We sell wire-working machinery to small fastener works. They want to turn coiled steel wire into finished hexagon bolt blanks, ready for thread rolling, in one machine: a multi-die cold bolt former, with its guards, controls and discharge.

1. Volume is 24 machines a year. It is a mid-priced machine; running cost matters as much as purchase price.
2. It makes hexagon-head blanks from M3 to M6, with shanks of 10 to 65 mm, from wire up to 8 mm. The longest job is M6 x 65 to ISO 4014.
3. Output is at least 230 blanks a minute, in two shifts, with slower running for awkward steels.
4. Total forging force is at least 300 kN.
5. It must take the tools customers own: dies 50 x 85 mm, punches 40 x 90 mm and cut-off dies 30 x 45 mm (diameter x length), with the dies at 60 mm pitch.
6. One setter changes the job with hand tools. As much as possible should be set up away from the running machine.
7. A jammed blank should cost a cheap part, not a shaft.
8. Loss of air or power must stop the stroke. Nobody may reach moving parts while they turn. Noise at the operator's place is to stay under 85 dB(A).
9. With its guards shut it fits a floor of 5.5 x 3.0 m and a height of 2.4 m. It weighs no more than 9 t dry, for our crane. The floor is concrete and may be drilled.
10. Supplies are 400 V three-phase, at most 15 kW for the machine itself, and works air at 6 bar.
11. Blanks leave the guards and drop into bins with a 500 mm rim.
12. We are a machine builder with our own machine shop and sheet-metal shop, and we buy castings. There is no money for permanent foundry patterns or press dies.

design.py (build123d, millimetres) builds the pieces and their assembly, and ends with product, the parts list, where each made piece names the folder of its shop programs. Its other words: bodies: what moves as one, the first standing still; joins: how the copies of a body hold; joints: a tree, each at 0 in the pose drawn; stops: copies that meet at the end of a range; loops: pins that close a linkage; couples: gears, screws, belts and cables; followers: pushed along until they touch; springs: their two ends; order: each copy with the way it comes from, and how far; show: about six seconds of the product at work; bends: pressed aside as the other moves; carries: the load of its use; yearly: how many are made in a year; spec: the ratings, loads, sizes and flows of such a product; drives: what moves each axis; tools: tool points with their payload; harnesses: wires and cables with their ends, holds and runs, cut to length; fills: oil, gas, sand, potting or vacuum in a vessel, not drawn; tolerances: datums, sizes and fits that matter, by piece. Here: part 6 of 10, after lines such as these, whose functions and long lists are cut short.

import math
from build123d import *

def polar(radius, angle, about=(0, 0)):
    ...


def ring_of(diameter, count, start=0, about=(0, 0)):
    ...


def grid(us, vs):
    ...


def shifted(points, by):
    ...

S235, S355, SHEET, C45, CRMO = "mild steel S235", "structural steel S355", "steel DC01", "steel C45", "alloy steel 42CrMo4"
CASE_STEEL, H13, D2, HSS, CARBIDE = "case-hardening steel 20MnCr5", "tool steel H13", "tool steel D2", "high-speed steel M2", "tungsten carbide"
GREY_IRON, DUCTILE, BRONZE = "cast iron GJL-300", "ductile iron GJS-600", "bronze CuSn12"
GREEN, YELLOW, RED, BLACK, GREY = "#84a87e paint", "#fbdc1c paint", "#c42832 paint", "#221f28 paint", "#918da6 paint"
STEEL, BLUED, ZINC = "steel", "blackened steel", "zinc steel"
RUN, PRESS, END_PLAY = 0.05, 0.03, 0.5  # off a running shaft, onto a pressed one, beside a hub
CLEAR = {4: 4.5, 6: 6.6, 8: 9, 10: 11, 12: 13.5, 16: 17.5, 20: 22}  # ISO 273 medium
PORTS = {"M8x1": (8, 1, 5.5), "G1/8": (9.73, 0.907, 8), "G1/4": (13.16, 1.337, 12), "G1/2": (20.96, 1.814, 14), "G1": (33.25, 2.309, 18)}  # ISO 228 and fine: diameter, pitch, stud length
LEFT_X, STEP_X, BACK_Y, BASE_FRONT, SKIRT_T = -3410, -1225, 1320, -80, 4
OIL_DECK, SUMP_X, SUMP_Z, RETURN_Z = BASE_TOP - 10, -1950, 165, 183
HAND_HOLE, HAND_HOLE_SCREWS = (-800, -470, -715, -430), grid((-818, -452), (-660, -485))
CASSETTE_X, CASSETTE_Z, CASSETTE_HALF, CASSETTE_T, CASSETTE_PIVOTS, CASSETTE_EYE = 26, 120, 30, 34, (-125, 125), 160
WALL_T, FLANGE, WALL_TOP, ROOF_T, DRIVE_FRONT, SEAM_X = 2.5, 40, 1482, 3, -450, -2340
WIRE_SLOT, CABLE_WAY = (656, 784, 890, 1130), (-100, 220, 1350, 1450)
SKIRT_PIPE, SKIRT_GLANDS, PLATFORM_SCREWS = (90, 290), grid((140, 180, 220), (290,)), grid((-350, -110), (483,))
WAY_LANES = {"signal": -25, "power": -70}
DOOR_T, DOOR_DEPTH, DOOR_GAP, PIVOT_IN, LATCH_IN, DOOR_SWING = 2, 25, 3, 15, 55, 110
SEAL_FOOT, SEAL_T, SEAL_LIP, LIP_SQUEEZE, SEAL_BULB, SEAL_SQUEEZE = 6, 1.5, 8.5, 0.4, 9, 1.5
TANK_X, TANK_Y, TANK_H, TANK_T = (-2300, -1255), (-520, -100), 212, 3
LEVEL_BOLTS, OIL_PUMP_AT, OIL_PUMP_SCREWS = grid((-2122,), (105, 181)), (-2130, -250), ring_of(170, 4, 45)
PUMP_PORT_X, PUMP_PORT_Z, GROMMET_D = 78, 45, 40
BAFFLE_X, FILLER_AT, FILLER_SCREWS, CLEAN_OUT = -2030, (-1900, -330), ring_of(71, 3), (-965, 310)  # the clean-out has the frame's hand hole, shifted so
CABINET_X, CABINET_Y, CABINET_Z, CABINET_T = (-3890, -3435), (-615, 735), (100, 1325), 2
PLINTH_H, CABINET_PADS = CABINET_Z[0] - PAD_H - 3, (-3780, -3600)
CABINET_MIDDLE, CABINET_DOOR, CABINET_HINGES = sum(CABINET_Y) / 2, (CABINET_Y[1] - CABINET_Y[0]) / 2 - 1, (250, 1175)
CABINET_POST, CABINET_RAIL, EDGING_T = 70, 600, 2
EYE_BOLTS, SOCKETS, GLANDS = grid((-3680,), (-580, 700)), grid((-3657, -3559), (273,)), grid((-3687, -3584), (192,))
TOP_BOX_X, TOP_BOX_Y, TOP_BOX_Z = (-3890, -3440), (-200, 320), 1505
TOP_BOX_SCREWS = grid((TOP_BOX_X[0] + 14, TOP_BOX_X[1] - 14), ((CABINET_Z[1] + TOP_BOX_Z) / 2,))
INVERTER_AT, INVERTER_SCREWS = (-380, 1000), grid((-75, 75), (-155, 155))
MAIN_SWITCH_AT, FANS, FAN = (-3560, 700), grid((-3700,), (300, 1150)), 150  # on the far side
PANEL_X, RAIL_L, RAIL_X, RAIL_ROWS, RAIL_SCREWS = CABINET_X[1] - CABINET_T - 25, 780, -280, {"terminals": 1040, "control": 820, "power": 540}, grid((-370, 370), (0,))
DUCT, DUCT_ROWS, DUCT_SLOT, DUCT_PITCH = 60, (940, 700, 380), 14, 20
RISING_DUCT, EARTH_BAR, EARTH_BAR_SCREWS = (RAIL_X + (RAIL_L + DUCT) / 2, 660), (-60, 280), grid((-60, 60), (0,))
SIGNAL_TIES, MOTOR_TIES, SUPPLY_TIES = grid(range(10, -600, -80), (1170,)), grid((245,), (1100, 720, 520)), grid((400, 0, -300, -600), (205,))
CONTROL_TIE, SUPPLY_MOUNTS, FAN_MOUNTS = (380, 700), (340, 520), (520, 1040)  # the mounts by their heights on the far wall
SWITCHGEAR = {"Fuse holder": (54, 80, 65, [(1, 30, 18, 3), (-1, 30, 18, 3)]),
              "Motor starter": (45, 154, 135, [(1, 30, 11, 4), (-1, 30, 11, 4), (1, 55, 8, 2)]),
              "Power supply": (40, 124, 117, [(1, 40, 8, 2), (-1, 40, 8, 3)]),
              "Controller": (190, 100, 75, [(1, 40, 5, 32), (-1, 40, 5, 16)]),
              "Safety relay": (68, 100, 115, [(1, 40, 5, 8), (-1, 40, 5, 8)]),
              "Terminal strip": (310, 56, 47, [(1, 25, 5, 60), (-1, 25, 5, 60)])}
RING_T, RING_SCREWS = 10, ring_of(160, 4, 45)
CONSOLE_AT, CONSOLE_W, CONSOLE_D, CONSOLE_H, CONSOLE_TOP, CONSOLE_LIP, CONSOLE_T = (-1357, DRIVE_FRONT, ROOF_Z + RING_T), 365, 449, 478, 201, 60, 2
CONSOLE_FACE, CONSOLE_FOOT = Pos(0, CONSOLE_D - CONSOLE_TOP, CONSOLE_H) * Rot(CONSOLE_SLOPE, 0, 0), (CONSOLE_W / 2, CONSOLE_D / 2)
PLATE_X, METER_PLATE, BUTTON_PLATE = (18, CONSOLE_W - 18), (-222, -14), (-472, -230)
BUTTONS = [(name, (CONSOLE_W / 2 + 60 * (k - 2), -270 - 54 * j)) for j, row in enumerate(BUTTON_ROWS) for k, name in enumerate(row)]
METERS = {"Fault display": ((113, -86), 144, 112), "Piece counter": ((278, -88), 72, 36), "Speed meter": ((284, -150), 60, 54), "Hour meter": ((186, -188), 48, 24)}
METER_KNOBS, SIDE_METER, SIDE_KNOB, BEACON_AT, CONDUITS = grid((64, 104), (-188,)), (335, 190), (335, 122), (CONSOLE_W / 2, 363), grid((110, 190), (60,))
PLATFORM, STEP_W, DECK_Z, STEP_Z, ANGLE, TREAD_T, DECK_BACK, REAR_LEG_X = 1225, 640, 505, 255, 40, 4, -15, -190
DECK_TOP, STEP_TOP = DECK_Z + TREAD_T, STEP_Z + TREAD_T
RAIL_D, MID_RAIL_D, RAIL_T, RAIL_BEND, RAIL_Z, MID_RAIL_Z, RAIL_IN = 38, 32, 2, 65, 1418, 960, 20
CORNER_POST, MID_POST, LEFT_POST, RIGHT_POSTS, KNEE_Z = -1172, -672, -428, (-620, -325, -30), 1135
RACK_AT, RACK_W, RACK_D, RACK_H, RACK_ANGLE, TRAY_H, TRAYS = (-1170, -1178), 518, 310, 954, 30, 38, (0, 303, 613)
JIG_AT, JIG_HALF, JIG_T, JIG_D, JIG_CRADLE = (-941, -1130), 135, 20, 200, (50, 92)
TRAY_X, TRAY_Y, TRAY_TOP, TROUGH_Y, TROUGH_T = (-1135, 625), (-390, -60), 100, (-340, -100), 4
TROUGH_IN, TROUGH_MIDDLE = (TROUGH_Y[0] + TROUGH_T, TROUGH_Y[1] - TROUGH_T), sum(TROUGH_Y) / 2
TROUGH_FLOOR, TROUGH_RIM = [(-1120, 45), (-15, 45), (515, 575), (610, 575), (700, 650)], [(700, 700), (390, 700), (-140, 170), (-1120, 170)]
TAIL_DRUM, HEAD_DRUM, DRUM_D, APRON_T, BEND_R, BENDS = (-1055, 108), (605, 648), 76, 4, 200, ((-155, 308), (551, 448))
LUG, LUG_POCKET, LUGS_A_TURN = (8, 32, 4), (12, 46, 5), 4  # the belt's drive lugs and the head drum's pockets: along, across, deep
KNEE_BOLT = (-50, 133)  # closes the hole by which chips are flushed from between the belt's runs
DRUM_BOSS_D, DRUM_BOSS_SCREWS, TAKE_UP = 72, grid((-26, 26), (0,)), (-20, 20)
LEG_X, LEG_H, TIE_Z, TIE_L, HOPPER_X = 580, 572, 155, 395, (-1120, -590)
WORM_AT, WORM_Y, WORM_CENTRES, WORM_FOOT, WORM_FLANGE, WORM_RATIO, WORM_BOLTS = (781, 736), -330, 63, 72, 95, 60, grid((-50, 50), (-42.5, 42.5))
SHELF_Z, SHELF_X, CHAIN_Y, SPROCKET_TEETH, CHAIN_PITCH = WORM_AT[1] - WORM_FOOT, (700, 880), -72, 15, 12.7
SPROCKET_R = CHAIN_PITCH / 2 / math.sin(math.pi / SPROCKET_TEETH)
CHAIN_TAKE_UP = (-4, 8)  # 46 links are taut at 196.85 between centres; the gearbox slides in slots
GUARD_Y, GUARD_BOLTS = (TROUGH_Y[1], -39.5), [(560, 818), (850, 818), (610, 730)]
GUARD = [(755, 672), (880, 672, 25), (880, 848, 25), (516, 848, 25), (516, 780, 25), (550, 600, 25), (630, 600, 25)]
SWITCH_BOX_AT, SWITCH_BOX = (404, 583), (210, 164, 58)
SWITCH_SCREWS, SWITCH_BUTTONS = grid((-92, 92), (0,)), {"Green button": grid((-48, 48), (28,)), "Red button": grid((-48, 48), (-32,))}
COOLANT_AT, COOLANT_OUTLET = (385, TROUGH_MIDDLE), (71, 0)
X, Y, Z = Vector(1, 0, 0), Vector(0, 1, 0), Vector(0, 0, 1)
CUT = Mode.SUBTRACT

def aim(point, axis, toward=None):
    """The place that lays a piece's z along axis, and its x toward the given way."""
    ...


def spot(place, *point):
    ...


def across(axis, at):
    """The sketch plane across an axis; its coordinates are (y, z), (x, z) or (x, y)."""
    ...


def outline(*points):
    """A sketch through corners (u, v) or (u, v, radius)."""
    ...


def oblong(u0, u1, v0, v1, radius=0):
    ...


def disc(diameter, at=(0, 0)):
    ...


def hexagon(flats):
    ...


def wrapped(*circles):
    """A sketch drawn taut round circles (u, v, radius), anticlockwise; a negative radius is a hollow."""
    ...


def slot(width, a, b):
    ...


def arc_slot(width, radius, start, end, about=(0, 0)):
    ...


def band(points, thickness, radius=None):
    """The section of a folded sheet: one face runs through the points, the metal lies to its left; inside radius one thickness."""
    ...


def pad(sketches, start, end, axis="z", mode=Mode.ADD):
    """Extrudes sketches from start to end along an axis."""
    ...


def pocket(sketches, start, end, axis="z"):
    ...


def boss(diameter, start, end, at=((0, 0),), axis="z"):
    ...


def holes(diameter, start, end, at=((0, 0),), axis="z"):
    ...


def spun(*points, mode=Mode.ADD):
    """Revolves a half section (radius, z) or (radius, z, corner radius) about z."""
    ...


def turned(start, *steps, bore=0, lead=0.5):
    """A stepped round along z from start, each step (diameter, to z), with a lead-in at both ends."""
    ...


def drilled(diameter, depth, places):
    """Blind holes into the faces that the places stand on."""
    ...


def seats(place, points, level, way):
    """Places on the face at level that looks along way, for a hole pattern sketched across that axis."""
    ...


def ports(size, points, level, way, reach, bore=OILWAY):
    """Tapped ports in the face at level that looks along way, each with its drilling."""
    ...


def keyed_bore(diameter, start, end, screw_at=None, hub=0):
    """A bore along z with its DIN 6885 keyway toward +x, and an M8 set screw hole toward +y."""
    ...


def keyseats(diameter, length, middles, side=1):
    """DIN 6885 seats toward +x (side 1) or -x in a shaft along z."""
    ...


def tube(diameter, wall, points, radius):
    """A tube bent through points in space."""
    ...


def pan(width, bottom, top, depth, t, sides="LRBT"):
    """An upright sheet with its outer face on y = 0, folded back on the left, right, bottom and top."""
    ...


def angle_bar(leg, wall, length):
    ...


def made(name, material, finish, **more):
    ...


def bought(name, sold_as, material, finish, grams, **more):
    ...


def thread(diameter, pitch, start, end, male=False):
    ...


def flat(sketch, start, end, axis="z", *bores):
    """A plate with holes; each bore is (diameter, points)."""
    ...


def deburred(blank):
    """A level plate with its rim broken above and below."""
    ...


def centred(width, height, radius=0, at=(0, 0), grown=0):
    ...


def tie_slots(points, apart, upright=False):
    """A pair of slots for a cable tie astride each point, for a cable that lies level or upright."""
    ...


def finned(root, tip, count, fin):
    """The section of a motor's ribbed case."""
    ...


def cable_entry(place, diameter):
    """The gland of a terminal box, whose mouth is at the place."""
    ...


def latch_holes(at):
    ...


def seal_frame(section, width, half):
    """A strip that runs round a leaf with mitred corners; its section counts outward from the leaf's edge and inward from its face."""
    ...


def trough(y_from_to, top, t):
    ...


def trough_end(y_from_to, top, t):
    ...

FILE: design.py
@made("Oil tank", S235, BLACK)
def make_oil_tank():
    with BuildPart() as tank:
        pad(trough(TANK_Y, TANK_H, TANK_T), TANK_X[0] + TANK_T, TANK_X[1] - TANK_T, "x")
        holes(10.2, TANK_Y[0], TANK_Y[0] + TANK_T, LEVEL_BOLTS, "y")
        holes(GROMMET_D, TANK_Y[1] - TANK_T, TANK_Y[1], [(SUMP_X, RETURN_Z)], "y")
    return tank.part


@made("Oil tank end", S235, BLACK)
def make_oil_tank_end():
    return trough_end(TANK_Y, TANK_H, TANK_T)


@made("Oil tank top", S235, BLACK)
def make_oil_tank_top():
    return flat(oblong(*TANK_X, *TANK_Y) - Pos(*CLEAN_OUT) * oblong(*HAND_HOLE, 30), TANK_H, TANK_H + 5, "z", (110, [OIL_PUMP_AT]), (52, [FILLER_AT]),
                (8, shifted(OIL_PUMP_SCREWS, OIL_PUMP_AT) + shifted(HAND_HOLE_SCREWS, CLEAN_OUT)), (4, shifted(FILLER_SCREWS, FILLER_AT)))


@bought("Oil filler", "filler breather with strainer basket, cap 60, flange 83", SHEET, "chrome", 240)
def make_oil_filler():
    with BuildPart() as filler:
        spun((0, -80), (24, -80), (25, 0), (41.5, 0), (41.5, 2), (25, 2), (25, 28), (30, 28), (30, 58, 8), (0, 58))
        holes(CLEAR[4], 0, 2, FILLER_SCREWS)
    return filler.part


@made("Tank ear", S235, BLACK)
def make_tank_ear():
    return flat(outline((0, 71), (0, 200), (-123, 190, 25), (-123, 80, 25)), 0, 12, "y", (26, [(-85, 135)]))


@bought("Oil level gauge", "sight glass column, 76 centres, M10 studs", "aluminium and polyamide", "dark grey plastic", 130, threads=[thread(10, 1.5, (0, 0, z), (0, 15, z), True) for _, z in LEVEL_BOLTS])
def make_oil_level_gauge():
    studs = [(0, z) for _, z in LEVEL_BOLTS]
    with BuildPart() as gauge:
        pad(slot(36, *studs), -20, 0, "y")
        pocket(slot(10, *studs), -20, -16, "y")
        boss(10, 0, 15, studs, "y")
    return gauge.part


def pump_entry(height):
    return aim((-50, 68, height - 38), -X)


def immersion_pump(depth, height):
    """A motor on a flange at z = 0, with its pump below."""
    with BuildPart() as pump:
        spun((0, -depth), (48, -depth), (48, 35 - depth), (28, 45 - depth), (28, 0), (0, 0))
        spun((0, 0), (57.5, 0), (57.5, height, 14), (0, height))
        pad(oblong(-30, 30, 45, 85, 6), 45, height - 20)  # terminal box
        cable_entry(pump_entry(height), 8)
    return pump.part


@bought("Oil pump", "tank-top gear pump with filter and relief valve, 6 L/min, 4 bar, 180 W, 400 V", "cast iron and aluminium", GREY, 9000,
        threads=[thread(*PORTS[size][:2], (x, 0, PUMP_PORT_Z), (x, 0, PUMP_PORT_Z - PORTS[size][2] - 2)) for size, x in (("G1/4", PUMP_PORT_X), ("G1/8", -PUMP_PORT_X))])
def make_oil_pump():
    with BuildPart() as pump:
        add(immersion_pump(180, 220))
        boss(195, 0, 10)
        holes(CLEAR[8], 0, 10, OIL_PUMP_SCREWS)
        pad(slot(30, (-PUMP_PORT_X, 0), (PUMP_PORT_X, 0)), 10, PUMP_PORT_Z)
        holes(8, -180, 22)
        holes(8, -PUMP_PORT_X - 5, PUMP_PORT_X + 5, [(0, 20)], "x")
        ports("G1/4", [(PUMP_PORT_X, 0)], PUMP_PORT_Z, Z, 25, 7)
        ports("G1/8", [(-PUMP_PORT_X, 0)], PUMP_PORT_Z, Z, 25)
    return pump.part


# ---- Cabinet
@made("Cabinet plinth", S235, GREEN)
def make_cabinet_plinth():
    (front, back), (near, far) = CABINET_X, CABINET_Y
    x, y = (back - front) / 2, (far - near) / 2
    return flat(band([(-x, y), (-x, -y), (x - 3, -y)], 3), -PLINTH_H, 0)


@made("Cabinet shell", SHEET, GREEN)
def make_cabinet_shell():
    (front, back), (near, far), t = CABINET_X, CABINET_Y, CABINET_T
    with BuildPart() as shell:
        pad(band([(front, near + ANGLE), (front, near), (back, near), (back, far), (front, far), (front, far - ANGLE)], t), CABINET_Z[0] + 3, CABINET_Z[1] - 3)
        holes(32.3, near, near + t, SOCKETS + GLANDS, "y")
        holes(32.3, far - t, far, [MAIN_SWITCH_AT], "y")
        pocket([centred(FAN, FAN, 0, at, -3) for at in FANS], far - t, far, "y")
    return shell.part


@made("Cabinet floor", SHEET, GREEN)
def make_cabinet_floor():
    return deburred(flat(oblong(*CABINET_X, *CABINET_Y, 4), 0, 3))


@made("Cabinet deck", SHEET, GREEN)
def make_cabinet_deck():
    with BuildPart() as deck:
        pad(oblong(*CABINET_X, *CABINET_Y, 4), 0, 3)
        pocket(oblong(-3650, TOP_BOX_X[1] - 6, TOP_BOX_Y[0] + 30, CABLE_WAY[1], 10), 0, 3)  # cable way
        holes(CLEAR[12], 0, 3, EYE_BOLTS)
    return deck.part


@made("Cabinet post", SHEET, GREEN)
def make_cabinet_post():
    return flat(oblong(-CABINET_POST / 2, CABINET_POST / 2, CABINET_Z[0] + 3, CABINET_Z[1] - 3), 0, 3, "x")


@made("Cabinet door", SHEET, GREEN)
def make_cabinet_door():
    half = (CABINET_Z[1] - CABINET_Z[0]) / 2
    with BuildPart() as door:
        pan(CABINET_DOOR, -half, half, DOOR_DEPTH, DOOR_T)
        latch_holes(CABINET_DOOR - LATCH_IN)
    return door.part


@bought("Cabinet door seal", "self-adhesive sponge P strip EPDM 18 x 9, 3790 long", "rubber EPDM", "black rubber", 170)
def make_cabinet_door_seal():  # inside the leaf's flanges; the latch presses its bulb onto the cabinet's frame
    flange, crown = -DOOR_T, DOOR_DEPTH + SEAL_SQUEEZE
    root, tail = crown - SEAL_BULB, crown - 2 * SEAL_BULB
    section = outline((flange, tail), (flange, crown, 4), (flange - SEAL_BULB, crown, 4), (flange - SEAL_BULB, root, 4), (flange - SEAL_T, root), (flange - SEAL_T, tail))
    with BuildPart() as seal:
        seal_frame(section, CABINET_DOOR, (CABINET_Z[1] - CABINET_Z[0]) / 2)
    return seal.part


PANEL = aim((PANEL_X, 0, 0), -X, -Y)


@made("Mounting plate", SHEET, GREEN)
def make_mounting_plate():
    back, near, far = CABINET_X[1] - CABINET_T, CABINET_Y[0] + 60, CABINET_Y[1] - 60
    with BuildPart() as plate:
        pad(band([(back, far), (back - 25, far), (back - 25, near), (back, near)], 3), CABINET_Z[0] + 60, CABINET_Z[1] - 60)
        holes(6, PANEL_X, PANEL_X + 3, shifted(INVERTER_SCREWS, INVERTER_AT), "x")
        drilled(4, 3, seats(PANEL, [p for z in RAIL_ROWS.values() for p in shifted(RAIL_SCREWS, (RAIL_X, z))] + shifted(EARTH_BAR_SCREWS, EARTH_BAR), 0, Z))
        extrude([PANEL * s for s in tie_slots(SIGNAL_TIES + SUPPLY_TIES, 24) + tie_slots([*MOTOR_TIES, CONTROL_TIE], 16, True)], 3, dir=X, mode=CUT)
    return plate.part


@bought("DIN rail", f"top hat rail EN 60715, 35 x 7.5, {RAIL_L} long", SHEET, ZINC, 270)
def make_din_rail():
    with BuildPart() as bar:
        pad(band([(-17.5, 6.5), (-13.5, 6.5), (-13.5, 0), (13.5, 0), (13.5, 6.5), (17.5, 6.5)], 1, 0.8), -RAIL_L / 2, RAIL_L / 2, "x")
        holes(CLEAR[4], 0, 1, RAIL_SCREWS)
    return bar.part


@bought("Wiring duct", f"self-adhesive slotted wiring duct with lid, {DUCT} x {DUCT}, {RAIL_L} long", "PVC", "grey plastic", 400)
def make_wiring_duct():
    half = RAIL_L // 2
    with BuildPart() as duct:
        pad(centred(DUCT, DUCT, 0, (0, DUCT / 2)) - centred(DUCT, DUCT, 0, (0, DUCT / 2), -1.5), -half, half, "x")
        pocket([centred(DUCT_SLOT, DUCT - 14, 0, (x, DUCT / 2 + 2)) for x in range(DUCT_PITCH // 2 - half, half, DUCT_PITCH)], -DUCT, DUCT, "y")
    return duct.part


def terminal_row(name, row):
    """The middle of a row of terminals, looking out, with its pitch and its ways."""
    _, height, _, rows = SWITCHGEAR[name]
    side, level, pitch, ways = rows[row]
    return aim((0, side * height / 2, level), Y * side, X), pitch, ways


@bought("Fuse holder", "fuse switch, 3 poles, for 10 x 38 fuses to 32 A, 690 V", "polyamide", "white plastic", 190)
@bought("Motor starter", "motor starter: breaker 0.35 to 1.4 A, contactor with 24 V coil and earth terminal, 400 V", "polyamide", "dark grey plastic", 900)
@bought("Power supply", "power supply, 400 V two-phase to 24 V 5 A, short-circuit proof", "aluminium", "aluminium", 500)
@bought("Controller", "PLC, 30 inputs, 14 outputs of 0.5 A, RS-485, 24 V", "ABS", "grey plastic", 600)
@bought("Safety relay", "safety relay for an emergency stop and ten guard sensors, PL e, four outputs of 2 A, 24 V", "polyamide", "yellow plastic", 420)
@bought("Terminal strip", "60 through terminals 2.5 mm2, pitch 5, with bridges and end clamps", "polyamide", "grey plastic", 480)
def make_rail_device(name):
    width, height, depth, rows = SWITCHGEAR[name]
    side = [(17.6, 7.5), (17.6, 6.4), (16.9, 6.4), (17.8, 4), (height / 2, 4), (height / 2, depth - 8), (height / 2 - 16, depth - 8), (height / 2 - 16, depth)]  # its foot clips onto EN 60715 rail
    with BuildPart() as case:
        pad(outline(*side, *[(-y, z) for y, z in side[::-1]]), -width / 2, width / 2, "x")
        for k in range(len(rows)):
            place, pitch, ways = terminal_row(name, k)
            mouths = [place * Pos(pitch * (n - (ways - 1) / 2), 0, 0) for n in range(ways)]
            drilled(min(pitch - 2, 6), 6, mouths)
            if k < 2:
                holes(min(pitch - 2, 6), depth - 11, depth - 8, [tuple(spot(mouth, 0, 0, -8)) for mouth in mouths])
    return case.part


EARTH_WAYS, EARTH_PITCH = 8, 12


@bought("Earth bar", f"brass earth bar 12 x 10, {EARTH_WAYS} ways to 16 mm2", "brass", "brass", 120)
def make_earth_bar():
    with BuildPart() as bar:
        pad(centred(135, 12), 0, 10)
        holes(CLEAR[4], 0, 10, EARTH_BAR_SCREWS)
        holes(6, -6, 6, [(EARTH_PITCH * (k - (EARTH_WAYS - 1) / 2), 5) for k in range(EARTH_WAYS)], "y")
    return bar.part


@bought("Inverter", "variable speed drive 11 kW, 400 V, 25 A, with safe torque off", "aluminium and plastic", "dark grey plastic", 6800)
def make_inverter():
    with BuildPart() as drive:
        pad(centred(180, 330, 4), -4, 0, "x")
        pad(centred(180, 290, 6), -226, -4, "x")
        pad(centred(70, 110, 4, (0, 60)), -232, -226, "x")  # keypad
        pocket([centred(8, 290, 0, (y, 0)) for y in range(-72, 73, 18)], -70, -8, "x")  # heat sink
        holes(CLEAR[6], -4, 0, INVERTER_SCREWS, "x")
    return drive.part


@made("Cable box", SHEET, GREEN)
def make_cable_box():
    (left, right), (near, far), low, t = TOP_BOX_X, TOP_BOX_Y, CABINET_Z[1], CABINET_T
    with BuildPart() as box:
        pad(band([(right, low), (right, TOP_BOX_Z), (left, TOP_BOX_Z), (left, low)], t), near + 2 * t, far - 2 * t, "y")
        for path in ([(left + 25, far), (left, far), (left, near), (left + 25, near)], [(right - 25, near), (right, near), (right, far), (right - 25, far)]):
            pad(band(path, t), low, TOP_BOX_Z - 2 * t)
        pocket(oblong(*CABLE_WAY, 10), right - t, right, "x")
        holes(4, near, far, TOP_BOX_SCREWS, "y")
    return box.part


@made("Cable box cover", SHEET, GREEN)
def make_cable_box_cover():
    return flat(oblong(*TOP_BOX_X, CABINET_Z[1], TOP_BOX_Z, 4), 0, CABINET_T, "y", (CLEAR[4], TOP_BOX_SCREWS))


@made("Cable duct", SHEET, GREEN)
def make_cable_duct():
    near, far, low, high = CABLE_WAY
    y, z, half = (far - near) / 2 + 3, (low - high) / 2 - 3, (LEFT_X - TOP_BOX_X[1]) / 2
    with BuildPart() as duct:  # one of its two halves
        pad(band([(-y, 0), (-y, z), (y, z), (y, 0)], 3, 9), -half, half, "x")
        pocket(tie_slots([(0, at - (near + far) / 2) for at in WAY_LANES.values()], 20), z, z + 3)
    return duct.part


@bought("Cable way edging", "grommet strip, U section 38 x 10, EPDM, 820 long", "rubber EPDM", "black rubber", 105, flexible=True)
def make_cable_way_edging():  # over the cut edges of cable box and tail wall
    near, far, low, high = CABLE_WAY
    way, start, end = (far - near, high - low, 10, ((near + far) / 2, (low + high) / 2)), TOP_BOX_X[1] - CABINET_T, LEFT_X + WALL_T
    with BuildPart() as edging:
        pad(centred(*way, 8) - centred(*way, -EDGING_T), start - EDGING_T, end + EDGING_T, "x")
        pocket(centred(*way, 10) - centred(*way), start, end, "x")
        pocket(tie_slots(grid([(LEFT_X + TOP_BOX_X[1]) / 2], WAY_LANES.values()), 20), low, low + EDGING_T)
    return edging.part


@bought("Eye bolt", "lifting eye DIN 580, M12", "steel C15", GREEN, 170, threads=[thread(12, 1.75, -20, 0, True)])
def make_eye_bolt():
    with BuildPart() as bolt:
        turned(-20, (12, 0), (30, 9))
        with Locations(aim((0, 0, 28), X)):
            Torus(21, 6)
    return bolt.part


# ---- Parts that a ring nut holds in a panel hole; the panel's face is z = 0
def panel_part(name, sold_as, finish, grams, size=22):
    return bought(name, sold_as, "plastic and brass", finish, grams, threads=[thread(size, 1.5, -14, 0, True)])


def panel_head(size, depth, *section):
    """A threaded barrel with the half section of its head."""
    spun((0, -depth), (size / 2 - 1, -depth), (size / 2 - 1, -14), (size / 2, -14), (size / 2, 0), *section)


def make_ring_nut(size):
    return flat(outline(*ring_of(size + 9, 8)), -6, 0, "z", (size, [(0, 0)]))


@panel_part("Green button", "push button 22, green, 1 NO, 24 V", "#1c7a5a plastic", 35)
@panel_part("Red button", "push button 22, red, 1 NC, 24 V", "#d0283c plastic", 35)
@panel_part("Yellow button", "push button 22, yellow, 1 NO, 24 V", "#f0c020 plastic", 35)
def make_button():
    with BuildPart() as button:
        panel_head(22, 45, (15, 0), (15, 9, 2), (12, 9), (12, 13, 2), (0, 13))
    return button.part


@panel_part("Selector", "selector 22, two positions, 1 NO 1 NC, 24 V", "black plastic", 40)
@panel_part("Speed knob", "potentiometer 10 kOhm with knob, for a 22 hole", "black plastic", 40)
def make_selector():
    with BuildPart() as selector:
        panel_head(22, 45, (15, 0), (15, 9, 2), (0, 9))
        pad(centred(8, 28, 3), 9, 24)
    return selector.part


@panel_part("Emergency stop", "mushroom stop button 22, head 40, latching, 2 NC", "#d0283c plastic", 60)
def make_emergency_stop():
    with BuildPart() as stop:
        panel_head(22, 50, (15, 0), (15, 10), (10, 10), (10, 18), (20, 18), (20, 30, 8), (0, 30))
    return stop.part


@panel_part("Inching switch", "inching button 22 on a plate 30 x 90, 2 NO, 24 V", "aluminium", 55)
def make_inching_switch():
    with BuildPart() as switch:
        panel_head(22, 45, (12, 0), (12, 14, 3), (0, 14))
        pad(centred(30, 90, 4, (0, 20)), 0, 4)
    return switch.part


@bought("Oil pressure gauge", "panel pressure gauge 55, 0 to 10 bar, G1/8 at the back, for a 22 hole", "plastic and brass", "white paint", 120,
        threads=[thread(22, 1.5, -14, 0, True), thread(*PORTS["G1/8"][:2], -25, -15)])
def make_oil_pressure_gauge():
    with BuildPart() as gauge:
        panel_head(22, 25, (30, 0), (30, 22, 3), (26, 22), (26, 19), (0, 19))
        ports("G1/8", [(0, 0)], -25, -Z, 20, 3)
    return gauge.part


@panel_part("Beacon base", "amber beacon 80, LED 24 V 3 W", "white plastic", 150)
def make_beacon_base():
    with BuildPart() as base:
        panel_head(22, 16, (41, 0), (41, 42, 3), (0, 42))
    return base.part


@bought("Beacon dome", "amber beacon 80, LED 24 V 3 W", "polycarbonate", "#f5a623 plastic", 50)
def make_beacon_dome():
    with BuildPart() as dome:
        spun((33, 42), (36, 42), (33, 101, 28), (0, 101), (0, 98), (30, 98, 25))
    return dome.part


@panel_part("Service socket", "panel socket 400 V 16 A, 4 poles, flange 56", "white plastic", 90, 32)
def make_service_socket():
    with BuildPart() as socket:
        panel_head(32, 30, (20, 0), (20, 12), (0, 12))
        pad(centred(56, 60, 5), 0, 6)
        holes(5, 2, 12, ring_of(20, 4, 45))
    return socket.part


@panel_part("Main switch", "lockable main switch, 3 poles, 40 A, 690 V, in a case for a 32 hole", "#d0283c plastic", 320, 32)
def make_main_switch():
    with BuildPart() as switch:
        panel_head(32, 30, (30, 0), (30, 72, 3), (0, 72))
        pad(centred(80, 100, 6), 0, 60)
        pad(centred(12, 66, 4), 72, 90)
    return switch.part


@panel_part("Cable gland", "cable gland M22 for cable 8", "grey plastic", 12)
def make_cable_gland():
    with BuildPart() as gland:
        panel_head(22, 15, (12, 0), (12, 22, 5), (0, 22))
        pad(hexagon(27), 0, 5)
        holes(8, -15, 22)
    return gland.part


@panel_part("Conduit gland", "conduit gland M32", "grey plastic", 25, 32)
def make_conduit_gland():
    with BuildPart() as gland:
        panel_head(32, 15, (18, 0), (18, 28, 4), (0, 28))
        pad(hexagon(40), 0, 8)
        holes(25, -15, 28)
    return gland.part


# ---- Console
def console_side():
    return [(0, 0), (CONSOLE_D, 0), (CONSOLE_D, CONSOLE_H), (CONSOLE_D - CONSOLE_TOP, CONSOLE_H), (0, CONSOLE_LIP)]


def plate_screws(plate):
    return grid((PLATE_X[0] + 8, PLATE_X[1] - 8), (plate[0] + 8, plate[1] - 8))


@made("Console hood", SHEET, GREEN)
def make_console_hood():
    t, corners = CONSOLE_T, console_side()
    windows = [oblong(PLATE_X[0] + 16, PLATE_X[1] - 16, low + 14, high - 14, 5) for low, high in (METER_PLATE, BUTTON_PLATE)]
    with BuildPart() as hood:
        pad(band([(CONSOLE_D, CONSOLE_H - CONSOLE_LIP), *corners[2:], corners[0]], t), t, CONSOLE_W - t, "x")
        extrude([CONSOLE_FACE * s for s in windows + [disc(4, p) for p in plate_screws(METER_PLATE) + plate_screws(BUTTON_PLATE)]], t, both=True, mode=CUT)
        holes(22.3, CONSOLE_H - t, CONSOLE_H, [BEACON_AT])
    return hood.part


@made("Console side", SHEET, GREEN)
def make_console_side():
    corners = console_side()
    return flat(outline(*corners[:2], *[(*p, 2 * CONSOLE_T) for p in corners[2:]]), 0, CONSOLE_T, "x")


@made("Console floor", SHEET, GREEN)
def make_console_floor():  # with the back and the side that carries the ammeter
    t = CONSOLE_T
    with BuildPart() as floor:  # folded up to form the back
        pad(band([(t, 0), (CONSOLE_D, 0), (CONSOLE_D, CONSOLE_H - CONSOLE_LIP)], t), 2 * t, CONSOLE_W - t, "x")
        pad(band([(0, 3 * t), (0, 0), (3 * t, 0)], t), 2 * t, CONSOLE_D - 3 * t, "y")
        pad(outline((0, 2 * t), (CONSOLE_D, 2 * t), *[(*p, 2 * t) for p in console_side()[2:]]), 0, t, "x")
        pocket(centred(72, 60, 0, SIDE_METER, -3), 0, t, "x")
        holes(22.3, 0, t, [SIDE_KNOB], "x")
        holes(CLEAR[8], 0, t, shifted(RING_SCREWS, CONSOLE_FOOT))
        holes(32.3, CONSOLE_D - t, CONSOLE_D, CONDUITS, "y")
    return floor.part


@made("Mounting ring", S235, GREEN)
def make_mounting_ring():  # under the console, and under the pump of the forming oil
    return flat(disc(200), -RING_T, 0, "z", (120, [(0, 0)]), (8, RING_SCREWS))


@made("Meter plate", "aluminium 5052-H32", "#e6e4ea paint")
def make_meter_plate():
    with BuildPart() as plate:
        pad(oblong(*PLATE_X, *METER_PLATE, 3), 0, 2)
        pocket([centred(width, height, 0, at, -3) for at, width, height in METERS.values()], 0, 2)
        holes(22.3, 0, 2, METER_KNOBS)
        holes(CLEAR[4], 0, 2, plate_screws(METER_PLATE))
    return plate.part


@made("Button plate", "aluminium 5052-H32", "#e6e4ea paint")
def make_button_plate():
    return flat(oblong(*PLATE_X, *BUTTON_PLATE, 3), 0, 2, "z", (22.3, [at for _, at in BUTTONS]), (CLEAR[4], plate_screws(BUTTON_PLATE)))  # IEC 60947-5-1 holes


def instrument(width, height, depth, lamps=(1, 1)):
    """A panel instrument whose barbs catch behind a 2 mm plate."""
    columns, rows = lamps
    cell = (width - 12) / columns, (height - 12) / rows
    with BuildPart() as case:
        pad(centred(width, height, 2), 0, 7)
        pad(centred(width, height, grown=-3.1), -depth, 0)
        pad([outline((s * (width / 2 - 3.2), -2.1), (s * (width / 2 - 2.5), -2.1), (s * (width / 2 - 3.2), -10)) for s in (-1, 1)], -5, 5, "y")
        pocket([centred(*cell, 0, (cell[0] * (j - (columns - 1) / 2), cell[1] * (k - (rows - 1) / 2)), -1.5) for j in range(columns) for k in range(rows)], 6, 7)
    return case.part


@bought("Fault display", "fault annunciator, 18 lamps, 144 x 112, 24 V", "ABS", "#d8d2dc plastic", 600)
def make_fault_display():
    return instrument(*METERS["Fault display"][1:], 60, (6, 3))


@bought("Piece counter", "preset counter, 6 digits, 72 x 36, 24 V", "ABS", "dark grey plastic", 130)
def make_piece_counter():
    return instrument(*METERS["Piece counter"][1:], 70)


@bought("Speed meter", "stroke rate meter 60 x 54, 0 to 10 V", "ABS", "#b8566a plastic", 130)
def make_speed_meter():
    return instrument(*METERS["Speed meter"][1:], 50)


@bought("Hour meter", "hour meter 48 x 24, 24 V", "ABS", "#6e1c2c plastic", 40)
def make_hour_meter():
    return instrument(*METERS["Hour meter"][1:], 45)


@bought("Filter fan", "snap-in filter fan 150, IP54, 100 m3/h, 24 V 8 W", "ABS", "grey plastic", 600)
def make_filter_fan():
    return instrument(FAN, FAN, 60, (1, 9))


@bought("Ammeter", "load meter 72 x 60, 0 to 10 V", "ABS", "white plastic", 160)
def make_ammeter():
    return instrument(72, 60, 45)


# ---- Platform
@made("Deck plate", S235, GREEN)
def make_deck_plate():  # its paint, like the step's, holds grit against slipping
    corners = (-PLATFORM, -PLATFORM), (-STEP_W, -PLATFORM), (-STEP_W, -STEP_W), (0, -STEP_W), (0, DECK_BACK), (-PLATFORM, DECK_BACK)
    return deburred(flat(outline(*corners), 0, TREAD_T))


@made("Step plate", S235, GREEN)
def make_step_plate():
    return deburred(flat(oblong(-STEP_W, 0, -PLATFORM, -STEP_W), 0, TREAD_T))


def make_deck_angle():
    """The deck's left bearer, screwed to the drive housing so that the platform can't creep"""
    with BuildPart() as bar:
        angle_bar(ANGLE, ANGLE / 10, PLATFORM + DECK_BACK - 2 * ANGLE)
        holes(CLEAR[6], 0, ANGLE / 10, [(DECK_Z - z, PLATFORM - ANGLE + y) for y, z in PLATFORM_SCREWS], "x")
    return bar.part


@made("Deck brace", S235, GREEN)
def make_deck_brace():
    leg, under, reach = ANGLE - STEP_W, DECK_Z - ANGLE, 200
    return flat(outline((leg, under - reach), (leg + reach, under), (leg + reach - 45, under), (leg, under - reach + 45)), -6, 0, "x")


def coped_tube(diameter, start, end, onto):
    """A tube along x, coped where it meets the rails whose axes are given."""
    with BuildPart() as bar:
        pad(disc(diameter) - disc(diameter - 2 * RAIL_T), start, end, "x")
        extrude([place * disc(RAIL_D) for place in onto], 2 * diameter, both=True, mode=CUT)
    return bar.part

def hoop(start, end):
    return [(start, DECK_TOP), (start, RAIL_Z), (end, RAIL_Z), (end, DECK_TOP)]


HANDRAILS = {"Stair rail": [(CORNER_POST, DECK_TOP), (CORNER_POST, RAIL_Z), (MID_POST + 32, RAIL_Z), (-RAIL_IN, KNEE_Z), (-RAIL_IN, STEP_TOP)],
             "Left rail": hoop(CORNER_POST, LEFT_POST), "Right rail": hoop(*RIGHT_POSTS[::2])}
STAIR_SLOPE = math.degrees(math.atan2(RAIL_Z - KNEE_Z - 15, -RAIL_IN - MID_POST))
# Span between the posts, and slope
MID_RAILS = {"Front mid rail": (MID_POST - CORNER_POST, 0), "Stair mid rail": (-RAIL_IN - MID_POST, STAIR_SLOPE),
             "Left mid rail": (LEFT_POST - CORNER_POST, 0), "Right mid rail": (RIGHT_POSTS[1] - RIGHT_POSTS[0], 0)}


@made("Stair rail", S235, YELLOW)
@made("Left rail", S235, YELLOW)
@made("Right rail", S235, YELLOW)
def make_handrail(name):
    with BuildPart() as bar:
        tube(RAIL_D, RAIL_T, [(u, 0, z) for u, z in HANDRAILS[name]], RAIL_BEND)
    return bar.part


@made("Rail post", S235, YELLOW)
def make_rail_post():
    return coped_tube(RAIL_D, 0, RAIL_Z - DECK_TOP - 6, [aim((RAIL_Z - DECK_TOP, 0, 0), Z)])


def mid_rail_posts(name):
    """The axes of the posts, as the rail between them sees them."""
    span, slope = MID_RAILS[name]
    return [Pos(x, 0, 0) * Rot(0, -slope, 0) for x in (0, span / math.cos(math.radians(slope)))]


@made("Front mid rail", S235, YELLOW)
@made("Stair mid rail", S235, YELLOW)
@made("Left mid rail", S235, YELLOW)
@made("Right mid rail", S235, YELLOW)
def make_mid_rail(name):
    posts = mid_rail_posts(name)
    return coped_tube(MID_RAIL_D, 0, posts[1].position.X, posts)


@made("Rack tray", SHEET, GREEN)
def make_rack_tray():
    with BuildPart() as tray:
        pan(RACK_W - 6, 3 - RACK_D / 2, RACK_D / 2 - 3, TRAY_H, 2)
    return tray.part


@made("Jig side", S235, "#5d5866 paint")
def make_jig_side():
    (y, z), back = JIG_CRADLE, JIG_CRADLE[0] + CASSETTE_T / 2
    with BuildPart() as side:
        pad(outline((0, 0), (JIG_D, 0), (JIG_D, 14), (back + 20, z - 17), (back + 20, z + 14), (back, z + 14), (back, z - 18), (0, z - 18)), 0, JIG_T, "x")
        holes(12, y, back + 20, [(JIG_T / 2, z)], "y")  # the cassette is screwed on through its pivots
    return side.part


@made("Jig bar", S235, "#3b3742 paint")
def make_jig_bar():
    return flat(oblong(JIG_T - JIG_HALF, JIG_HALF - JIG_T, 0, 32), 0, 10, "y")


# ---- Conveyor
@made("Conveyor tray", S235, GREEN)
def make_conveyor_tray():
    return flat(trough(TRAY_Y, TRAY_TOP, 3), TRAY_X[0] + 3, TRAY_X[1] - 3, "x")


@made("Conveyor tray end", S235, GREEN)
def make_conveyor_tray_end():
    return trough_end(TRAY_Y, TRAY_TOP, 3)


@made("Conveyor side", S235, GREEN)
def make_conveyor_side():
    (tail, floor), (knee, _) = TROUGH_FLOOR[:2]
    feet = [(tail, 3), (tail + 80, 3), (tail + 80, floor), (knee - 120, floor), (knee - 120, 3), (knee + 3 - floor, 3)]
    with BuildPart() as side:
        pad(outline(*feet, *TROUGH_FLOOR[2:], *TROUGH_RIM), 0, TROUGH_T, "y")
        # The drums go in by open slots; the tail drum slides in its slot to take up the belt
        pocket([slot(26, TAIL_DRUM, (tail, TAIL_DRUM[1])), slot(26, HEAD_DRUM, (HEAD_DRUM[0], TROUGH_RIM[0][1]))], 0, TROUGH_T, "y")
        pocket([slot(CLEAR[8], *shifted(grid(TAKE_UP, (z,)), TAIL_DRUM)) for z, _ in DRUM_BOSS_SCREWS], 0, TROUGH_T, "y")
        holes(CLEAR[8], 0, TROUGH_T, shifted(DRUM_BOSS_SCREWS, HEAD_DRUM), "y")
        holes(8, 0, TROUGH_T, [KNEE_BOLT], "y")
    return side.part


@made("Conveyor floor", SHEET, GREEN)
def make_conveyor_floor():
    knee = TROUGH_FLOOR[1]
    return flat(band([(knee[0] - 200, knee[1]), knee, polar(700, 45, knee)], 2, 100), *TROUGH_IN, "y")


@made("Hopper", SHEET, GREEN)
def make_hopper():
    rim, (left, right), (near, far) = TROUGH_RIM[-1][1], HOPPER_X, TROUGH_Y
    return flat(band([(left + 100, far), (left, far), (left, near), (right, near), (right, far), (right - 180, far)], 3), rim, rim + 60)


@made("Drip pan", SHEET, "#3b3742 paint")
def make_drip_pan():
    near, far = TROUGH_IN
    with BuildPart() as drip:
        pad(band([(near, 0), (near, -70), (far, -70), (far, 0)], 2), 0, 190, "x")
    return drip.part


@made("Drum boss", S235, GREEN)
def make_drum_boss():
    with BuildPart() as housing:
        turned(0, (DRUM_BOSS_D, 20), bore=32)
        holes(8, 0, 20, DRUM_BOSS_SCREWS)
    return housing.part


def drum(end):
    near, far = TROUGH_IN
    turned(TROUGH_Y[0], (25 - RUN, near + 20 + END_PLAY), (DRUM_D, far - 20 - END_PLAY), (25 - RUN, end), lead=1)


@made("Tail drum", C45, STEEL)
def make_tail_drum():
    with BuildPart() as roller:
        drum(TROUGH_Y[1])
        revolve(Plane.XZ * centred(2 * LUG_POCKET[2], LUG_POCKET[1], 0, (DRUM_D / 2, TROUGH_MIDDLE)), Axis.Z, mode=CUT)  # clears the belt's lugs
    return roller.part


@made("Head drum", C45, STEEL)
def make_head_drum():  # it pulls the oily belt by its lugs
    width, length, depth = LUG_POCKET
    seat = across("x", DRUM_D / 2 - depth) * slot(width, *[(0, TROUGH_MIDDLE + side * (length - width) / 2) for side in (-1, 1)])
    with BuildPart() as roller:
        drum(CHAIN_Y + 24)
        extrude([Rot(0, 0, 360 * k / LUGS_A_TURN) * seat for k in range(LUGS_A_TURN)], depth + 1, mode=CUT)
        keyseats(25, 22, [CHAIN_Y + 10])
    return roller.part


@bought("Apron belt", "oil-proof cleated belt with drive lugs at 62.8 pitch and a laced joint, NBR on polyester, 226 wide", "rubber NBR", "black rubber", 4800, flexible=True)
def make_apron_belt():
    def run(r):
        low, high = BENDS
        return wrapped((*TAIL_DRUM, r), (*low, BEND_R + r), (*high, r - BEND_R), (*HEAD_DRUM, r), (*high, BEND_R + r), (*low, r - BEND_R))

    r = DRUM_D / 2
    with BuildPart() as belt:
        pad(run(r + APRON_T) - run(r), TROUGH_IN[0] + 3, TROUGH_IN[1] - 3, "y")
        foot = polar(BEND_R - r - 2, -45, BENDS[0])
        cleats = [((x, TAIL_DRUM[1] + r + 2), 90) for x in range(-1000, -200, 150)] + [(polar(s, 45, foot), 135) for s in range(50, 600, 150)]
        pad([slot(3, at, polar(14, way, at)) for at, way in cleats], TROUGH_IN[0] + 16, TROUGH_IN[1] - 16, "y")
        (width, length, height), pitch = LUG, math.pi * (DRUM_D + APRON_T) / LUGS_A_TURN
        lugs = grid([TAIL_DRUM[0] + k * pitch for k in range(1, 14)], [TAIL_DRUM[1] + side * (r + (1 - height) / 2) for side in (-1, 1)])
        pad([centred(width, height + 1, 0, at) for at in lugs], TROUGH_MIDDLE - length / 2, TROUGH_MIDDLE + length / 2, "y")
    return belt.part


def belt_shoe(radius):
    """The belt's edge runs on it through a bend."""
    return flat(arc_slot(16, radius - 8.3, -90, -45), 0, 12, "y")


@made("Inner belt shoe", S355, GREEN)
def make_inner_belt_shoe():
    return belt_shoe(BEND_R - DRUM_D / 2 - APRON_T)


@made("Outer belt shoe", S355, GREEN)
def make_outer_belt_shoe():
    return belt_shoe(BEND_R + DRUM_D / 2)


@bought("Coolant pump", "immersion pump for forming oil, 40 L/min, 180 deep, 120 W, 400 V", "cast iron and aluminium", "#5f5d7a paint", 6500)
def make_coolant_pump():
    with BuildPart() as pump:
        add(immersion_pump(180, 125))
        boss(180, 0, 10)
        boss(16, 10, 40, [COOLANT_OUTLET])  # hose tail
        holes(12, 3, 40, [COOLANT_OUTLET])
        holes(CLEAR[8], 0, 10, RING_SCREWS)
    return pump.part


def chain_slot(width, at):
    return slot(width, *shifted(grid(CHAIN_TAKE_UP, (0,)), at))


@made("Gearbox shelf", S235, GREEN)
def make_gearbox_shelf():
    with BuildPart() as shelf:
        pad(oblong(*SHELF_X, WORM_Y - 62, TROUGH_Y[1]), SHELF_Z - 10, SHELF_Z)
        pocket([chain_slot(10, p) for p in shifted(WORM_BOLTS, (WORM_AT[0], WORM_Y))], SHELF_Z - 10, SHELF_Z)
    return shelf.part


@made("Shelf upright", S235, GREEN)
def make_shelf_upright():
    return flat(oblong(SHELF_X[0] + 24, SHELF_X[1] - 8, SHELF_Z, 840, 4), 0, 20, "y", (32, [WORM_AT]))


@made("Shelf gusset", S235, GREEN)
def make_shelf_gusset():
    return flat(outline((WORM_Y - 62, SHELF_Z), (TROUGH_MIDDLE, SHELF_Z), (TROUGH_MIDDLE, 770), (TROUGH_MIDDLE - 30, 770), (WORM_Y - 62, SHELF_Z + 12)), SHELF_X[1] - 8, SHELF_X[1], "x")


WORM_GEARBOX = f"worm gearbox size 63, ratio {WORM_RATIO}, hollow shaft 25, input IEC 71 B5, 130 N m"
CONVEYOR_MOTOR = "cast-frame flange motor IEC 71 B5, 0.37 kW, 1390 rpm, 400 V, 1.1 A"
MOTOR_FLANGE = ring_of(130, 4, 45)  # IEC 71 B5: spigot 110, shaft 14 x 30
CONVEYOR_ENTRY = Pos(*polar(108, -135), -48)


@bought("Worm gearbox", WORM_GEARBOX, "aluminium", GREY, 5200, threads=[thread(8, 1.25, (x, y, -WORM_FOOT), (x, y, 17 - WORM_FOOT)) for x, y in WORM_BOLTS]
        + [thread(8, 1.25, (-WORM_FLANGE - 12, y, WORM_CENTRES + z), (-WORM_FLANGE, y, WORM_CENTRES + z)) for y, z in MOTOR_FLANGE])
def make_worm_gearbox():
    half, worm = 53, [(0, WORM_CENTRES)]
    with BuildPart() as case:
        pad(oblong(-72, 72, -WORM_FOOT, 108, 10), -half, half, "y")
        for side in (-1, 1):
            face = sorted((side * half, side * (half - 6)))
            pocket(oblong(-62, 62, -54, 56, 8) - disc(110), *face, "y")
            pocket([oblong(-60, 60, z, z + 7) for z in (66, 79, 92)], *face, "y")  # cooling ribs
            holes(80, *face, axis="y")
            holes(7, *sorted((side * half, side * (half - 14))), ring_of(95, 8, 22.5), "y")
        pocket([centred(120, 10, 0, (0, y)) for y in (-27, -9, 9, 27)], 102, 108)
        boss(76, -WORM_FLANGE, 80, worm, "x")
        boss(160, -WORM_FLANGE - 12, -WORM_FLANGE, worm, "x")
        holes(110, -WORM_FLANGE - 12, -WORM_FLANGE - 8, worm, "x")
        holes(8, -WORM_FLANGE - 12, -WORM_FLANGE, shifted(MOTOR_FLANGE, worm[0]), "x")
        holes(8, -WORM_FOOT, 17.5 - WORM_FOOT, WORM_BOLTS)
        holes(36.2, -WORM_FLANGE - 12, 60, worm, "x")
        holes(40.1, -half, half, axis="y")
        holes(96, -15.1, 15.1, axis="y")
    return case.part


@bought("Worm wheel", WORM_GEARBOX, BRONZE, STEEL, 1700)
def make_worm_wheel():
    with BuildPart() as wheel:
        turned(-56, (40, -15), (89.6, 15), (40, 56))
        keyed_bore(25, -56, 56)
    return wheel.part


@bought("Worm", WORM_GEARBOX, CASE_STEEL, STEEL, 1150)
def make_worm():
    with BuildPart() as worm:
        turned(3.6, (36, WORM_FLANGE + 71.9))
        holes(14, 0, 30.1)
        pocket(oblong(0, 9.3, -2.5, 2.5), 0, 30)
    return worm.part


@bought("Conveyor motor", CONVEYOR_MOTOR, "aluminium", GREY, 11000)
def make_conveyor_motor():
    with BuildPart() as motor:
        spun((0, 3.5), (55, 3.5), (55, 0), (80, 0), (80, -10), (52, -10), (52, -34), (76, -38, 6), (76, -62), (0, -62))
        pad(finned(140, 166, 28, 2.6), -195, -62)
        spun((0, -195), (86, -195), (86, -253, 25), (62, -275, 6), (0, -275))  # fan cowl
        pocket([arc_slot(7, r, a + 14, a + 76) for r in (26, 39, 52) for a in range(0, 360, 90)], -275, -271)
        with Locations(Rot(0, 0, -135)):
            with Locations((96, 0, -112)):
                Box(64, 84, 88)  # terminal box
        cable_entry(CONVEYOR_ENTRY, 8)
        holes(10, -10, 0, MOTOR_FLANGE)
        holes(14.1, -240, 4)
        holes(61, -165.1, -94.9)
    return motor.part


@bought("Conveyor motor shaft", CONVEYOR_MOTOR, C45, STEEL, 1800)
def make_conveyor_motor_shaft():
    with BuildPart() as shaft:
        turned(-239, (14, -165), (60, -95), (14, 30))
        pad(oblong(0, 9, -2.5, 2.5), 5, 27)
    return shaft.part


@made("Gearbox shaft", C45, STEEL)
def make_gearbox_shaft():
    with BuildPart() as shaft:
        turned(WORM_Y - 62, (34, WORM_Y - 56), (25 - RUN, CHAIN_Y + 24), lead=1)
        keyseats(25, 22, [WORM_Y - 30, CHAIN_Y + 10])
    return shaft.part


@bought("Sprocket", f"chain wheel 08B, {SPROCKET_TEETH} teeth, bored 25 with keyway and set screw", C45, BLUED, 290, threads=[thread(8, 1.25, (0, 13, 16), (0, 22, 16))])
def make_sprocket():
    with BuildPart() as wheel:
        turned(-3.6, (2 * SPROCKET_R + 6, 3.6), (45, 24))
        holes(8.7, -4, 3.6, ring_of(2 * SPROCKET_R, SPROCKET_TEETH))
        keyed_bore(25, -4, 24, 16, 45)
    return wheel.part


@bought("Conveyor chain", "drive chain ISO 606 08B-1, 46 links", C45, BLUED, 400)
def make_conveyor_chain():
    def run(r):
        return wrapped((*HEAD_DRUM, SPROCKET_R + r), (*WORM_AT, SPROCKET_R + r))

    with BuildPart() as chain:
        pad(run(6) - run(-5), -6, 6, "y")
        pocket(run(3), -3.9, 3.9, "y")
    return chain.part


@made("Chain guard plate", SHEET, GREEN)
def make_chain_guard_plate():
    return flat(outline(*GUARD) - chain_slot(34, WORM_AT), GUARD_Y[0], GUARD_Y[0] + 3, "y", (34, [HEAD_DRUM]), (CLEAR[8], shifted(DRUM_BOSS_SCREWS, HEAD_DRUM)))


@made("Cover post", S235, GREEN)
def make_cover_post():  # for the covers of chain guard and switch box
    length = SWITCH_BOX[2] - 2
    with BuildPart() as post:
        turned(0, (12, length))
        holes(4, length - 12, length)
    return post.part


@made("Chain guard rim", SHEET, GREEN)
def make_chain_guard_rim():
    (x, z), corners = GUARD[0], [p[:2] for p in GUARD]
    return flat(band([(x + 41, z), *corners[1:], (x, z), (x + 40, z)], 1.5, 24), GUARD_Y[0] + 3, GUARD_Y[1] - 1.5, "y")


@made("Chain guard cover", SHEET, GREEN)
def make_chain_guard_cover():
    return flat(outline(*GUARD), GUARD_Y[1] - 1.5, GUARD_Y[1], "y", (CLEAR[6], GUARD_BOLTS))


@made("Switch box", SHEET, GREEN)
def make_switch_box():
    width, height, depth = SWITCH_BOX
    with BuildPart() as box:
        pan(width, -height / 2, height / 2, depth, 2)
        holes(22.3, height / 2 - 2, height / 2, [(width / 2, depth / 2)])
    return box.part


@made("Switch plate", "aluminium 5052-H32", "#dcdcd8 paint")
def make_switch_plate():  # a painted line parts the conveyor's buttons from the pump's
    return flat(centred(*SWITCH_BOX[:2]), 0, 2, "z", (22.3, sum(SWITCH_BUTTONS.values(), [])), (CLEAR[4], SWITCH_SCREWS))


# ---- Fitting: each copy's place, body, joins and step of the order
PLACES, BODIES, JOINS, BENCHES = {}, {"frame": []}, [], [[]]
JOINTS, LOOPS, COUPLES, FOLLOWERS, SPRINGS, LIPS = [], [], [], [], [], []
PIPE_ENDS = {}  # the fitting that takes a pipe at each point
STANDARDS = {"Cap screw": "ISO4762", "Button screw": "ISO7380", "Bolt": "ISO4017", "Set screw": "ISO4026"}


def step(names, way, travel, **how):
    BENCHES[-1].append({"put": names, **(how or {"from": list(way), "travel": travel})})


def copy_of(name, place, on="frame"):
    PLACES.setdefault(name, []).append(place)
    BODIES.setdefault(on, []).append(f"{name}-{len(PLACES[name])}")
    return BODIES[on][-1]


def place_of(copy):
    name, number = copy.rsplit("-", 1)
    return PLACES[name][int(number) - 1]


def put(name, places, way=Z, travel=300, on="frame", join=None, **how):
    """Fits copies of a piece in one step; join is (kind, copies that each is joined to). Gives the last copy's name."""
    names = [copy_of(name, place, on) for place in (places if isinstance(places, list) else [places])]
    step(names, way, travel, **how)
    if join:
        JOINS.extend([copy, other, join[0]] for copy in names for other in join[1:])
    return names[-1]


def put_unit(place, way, travel, *parts):
    """Fits the parts (name, body) of one bought unit together."""
    names = [copy_of(name, place, body) for name, body in parts]
    step(names, way, travel)
    return names


def on_bench():
    BENCHES.append([])


def off_bench(name, way=Z, travel=300, **how):
    """Fits what was built aside since on_bench."""
    steps = BENCHES.pop()
    BENCHES[-1].append({"group": name, "steps": steps})
    step(["@" + name], way, travel, **how)
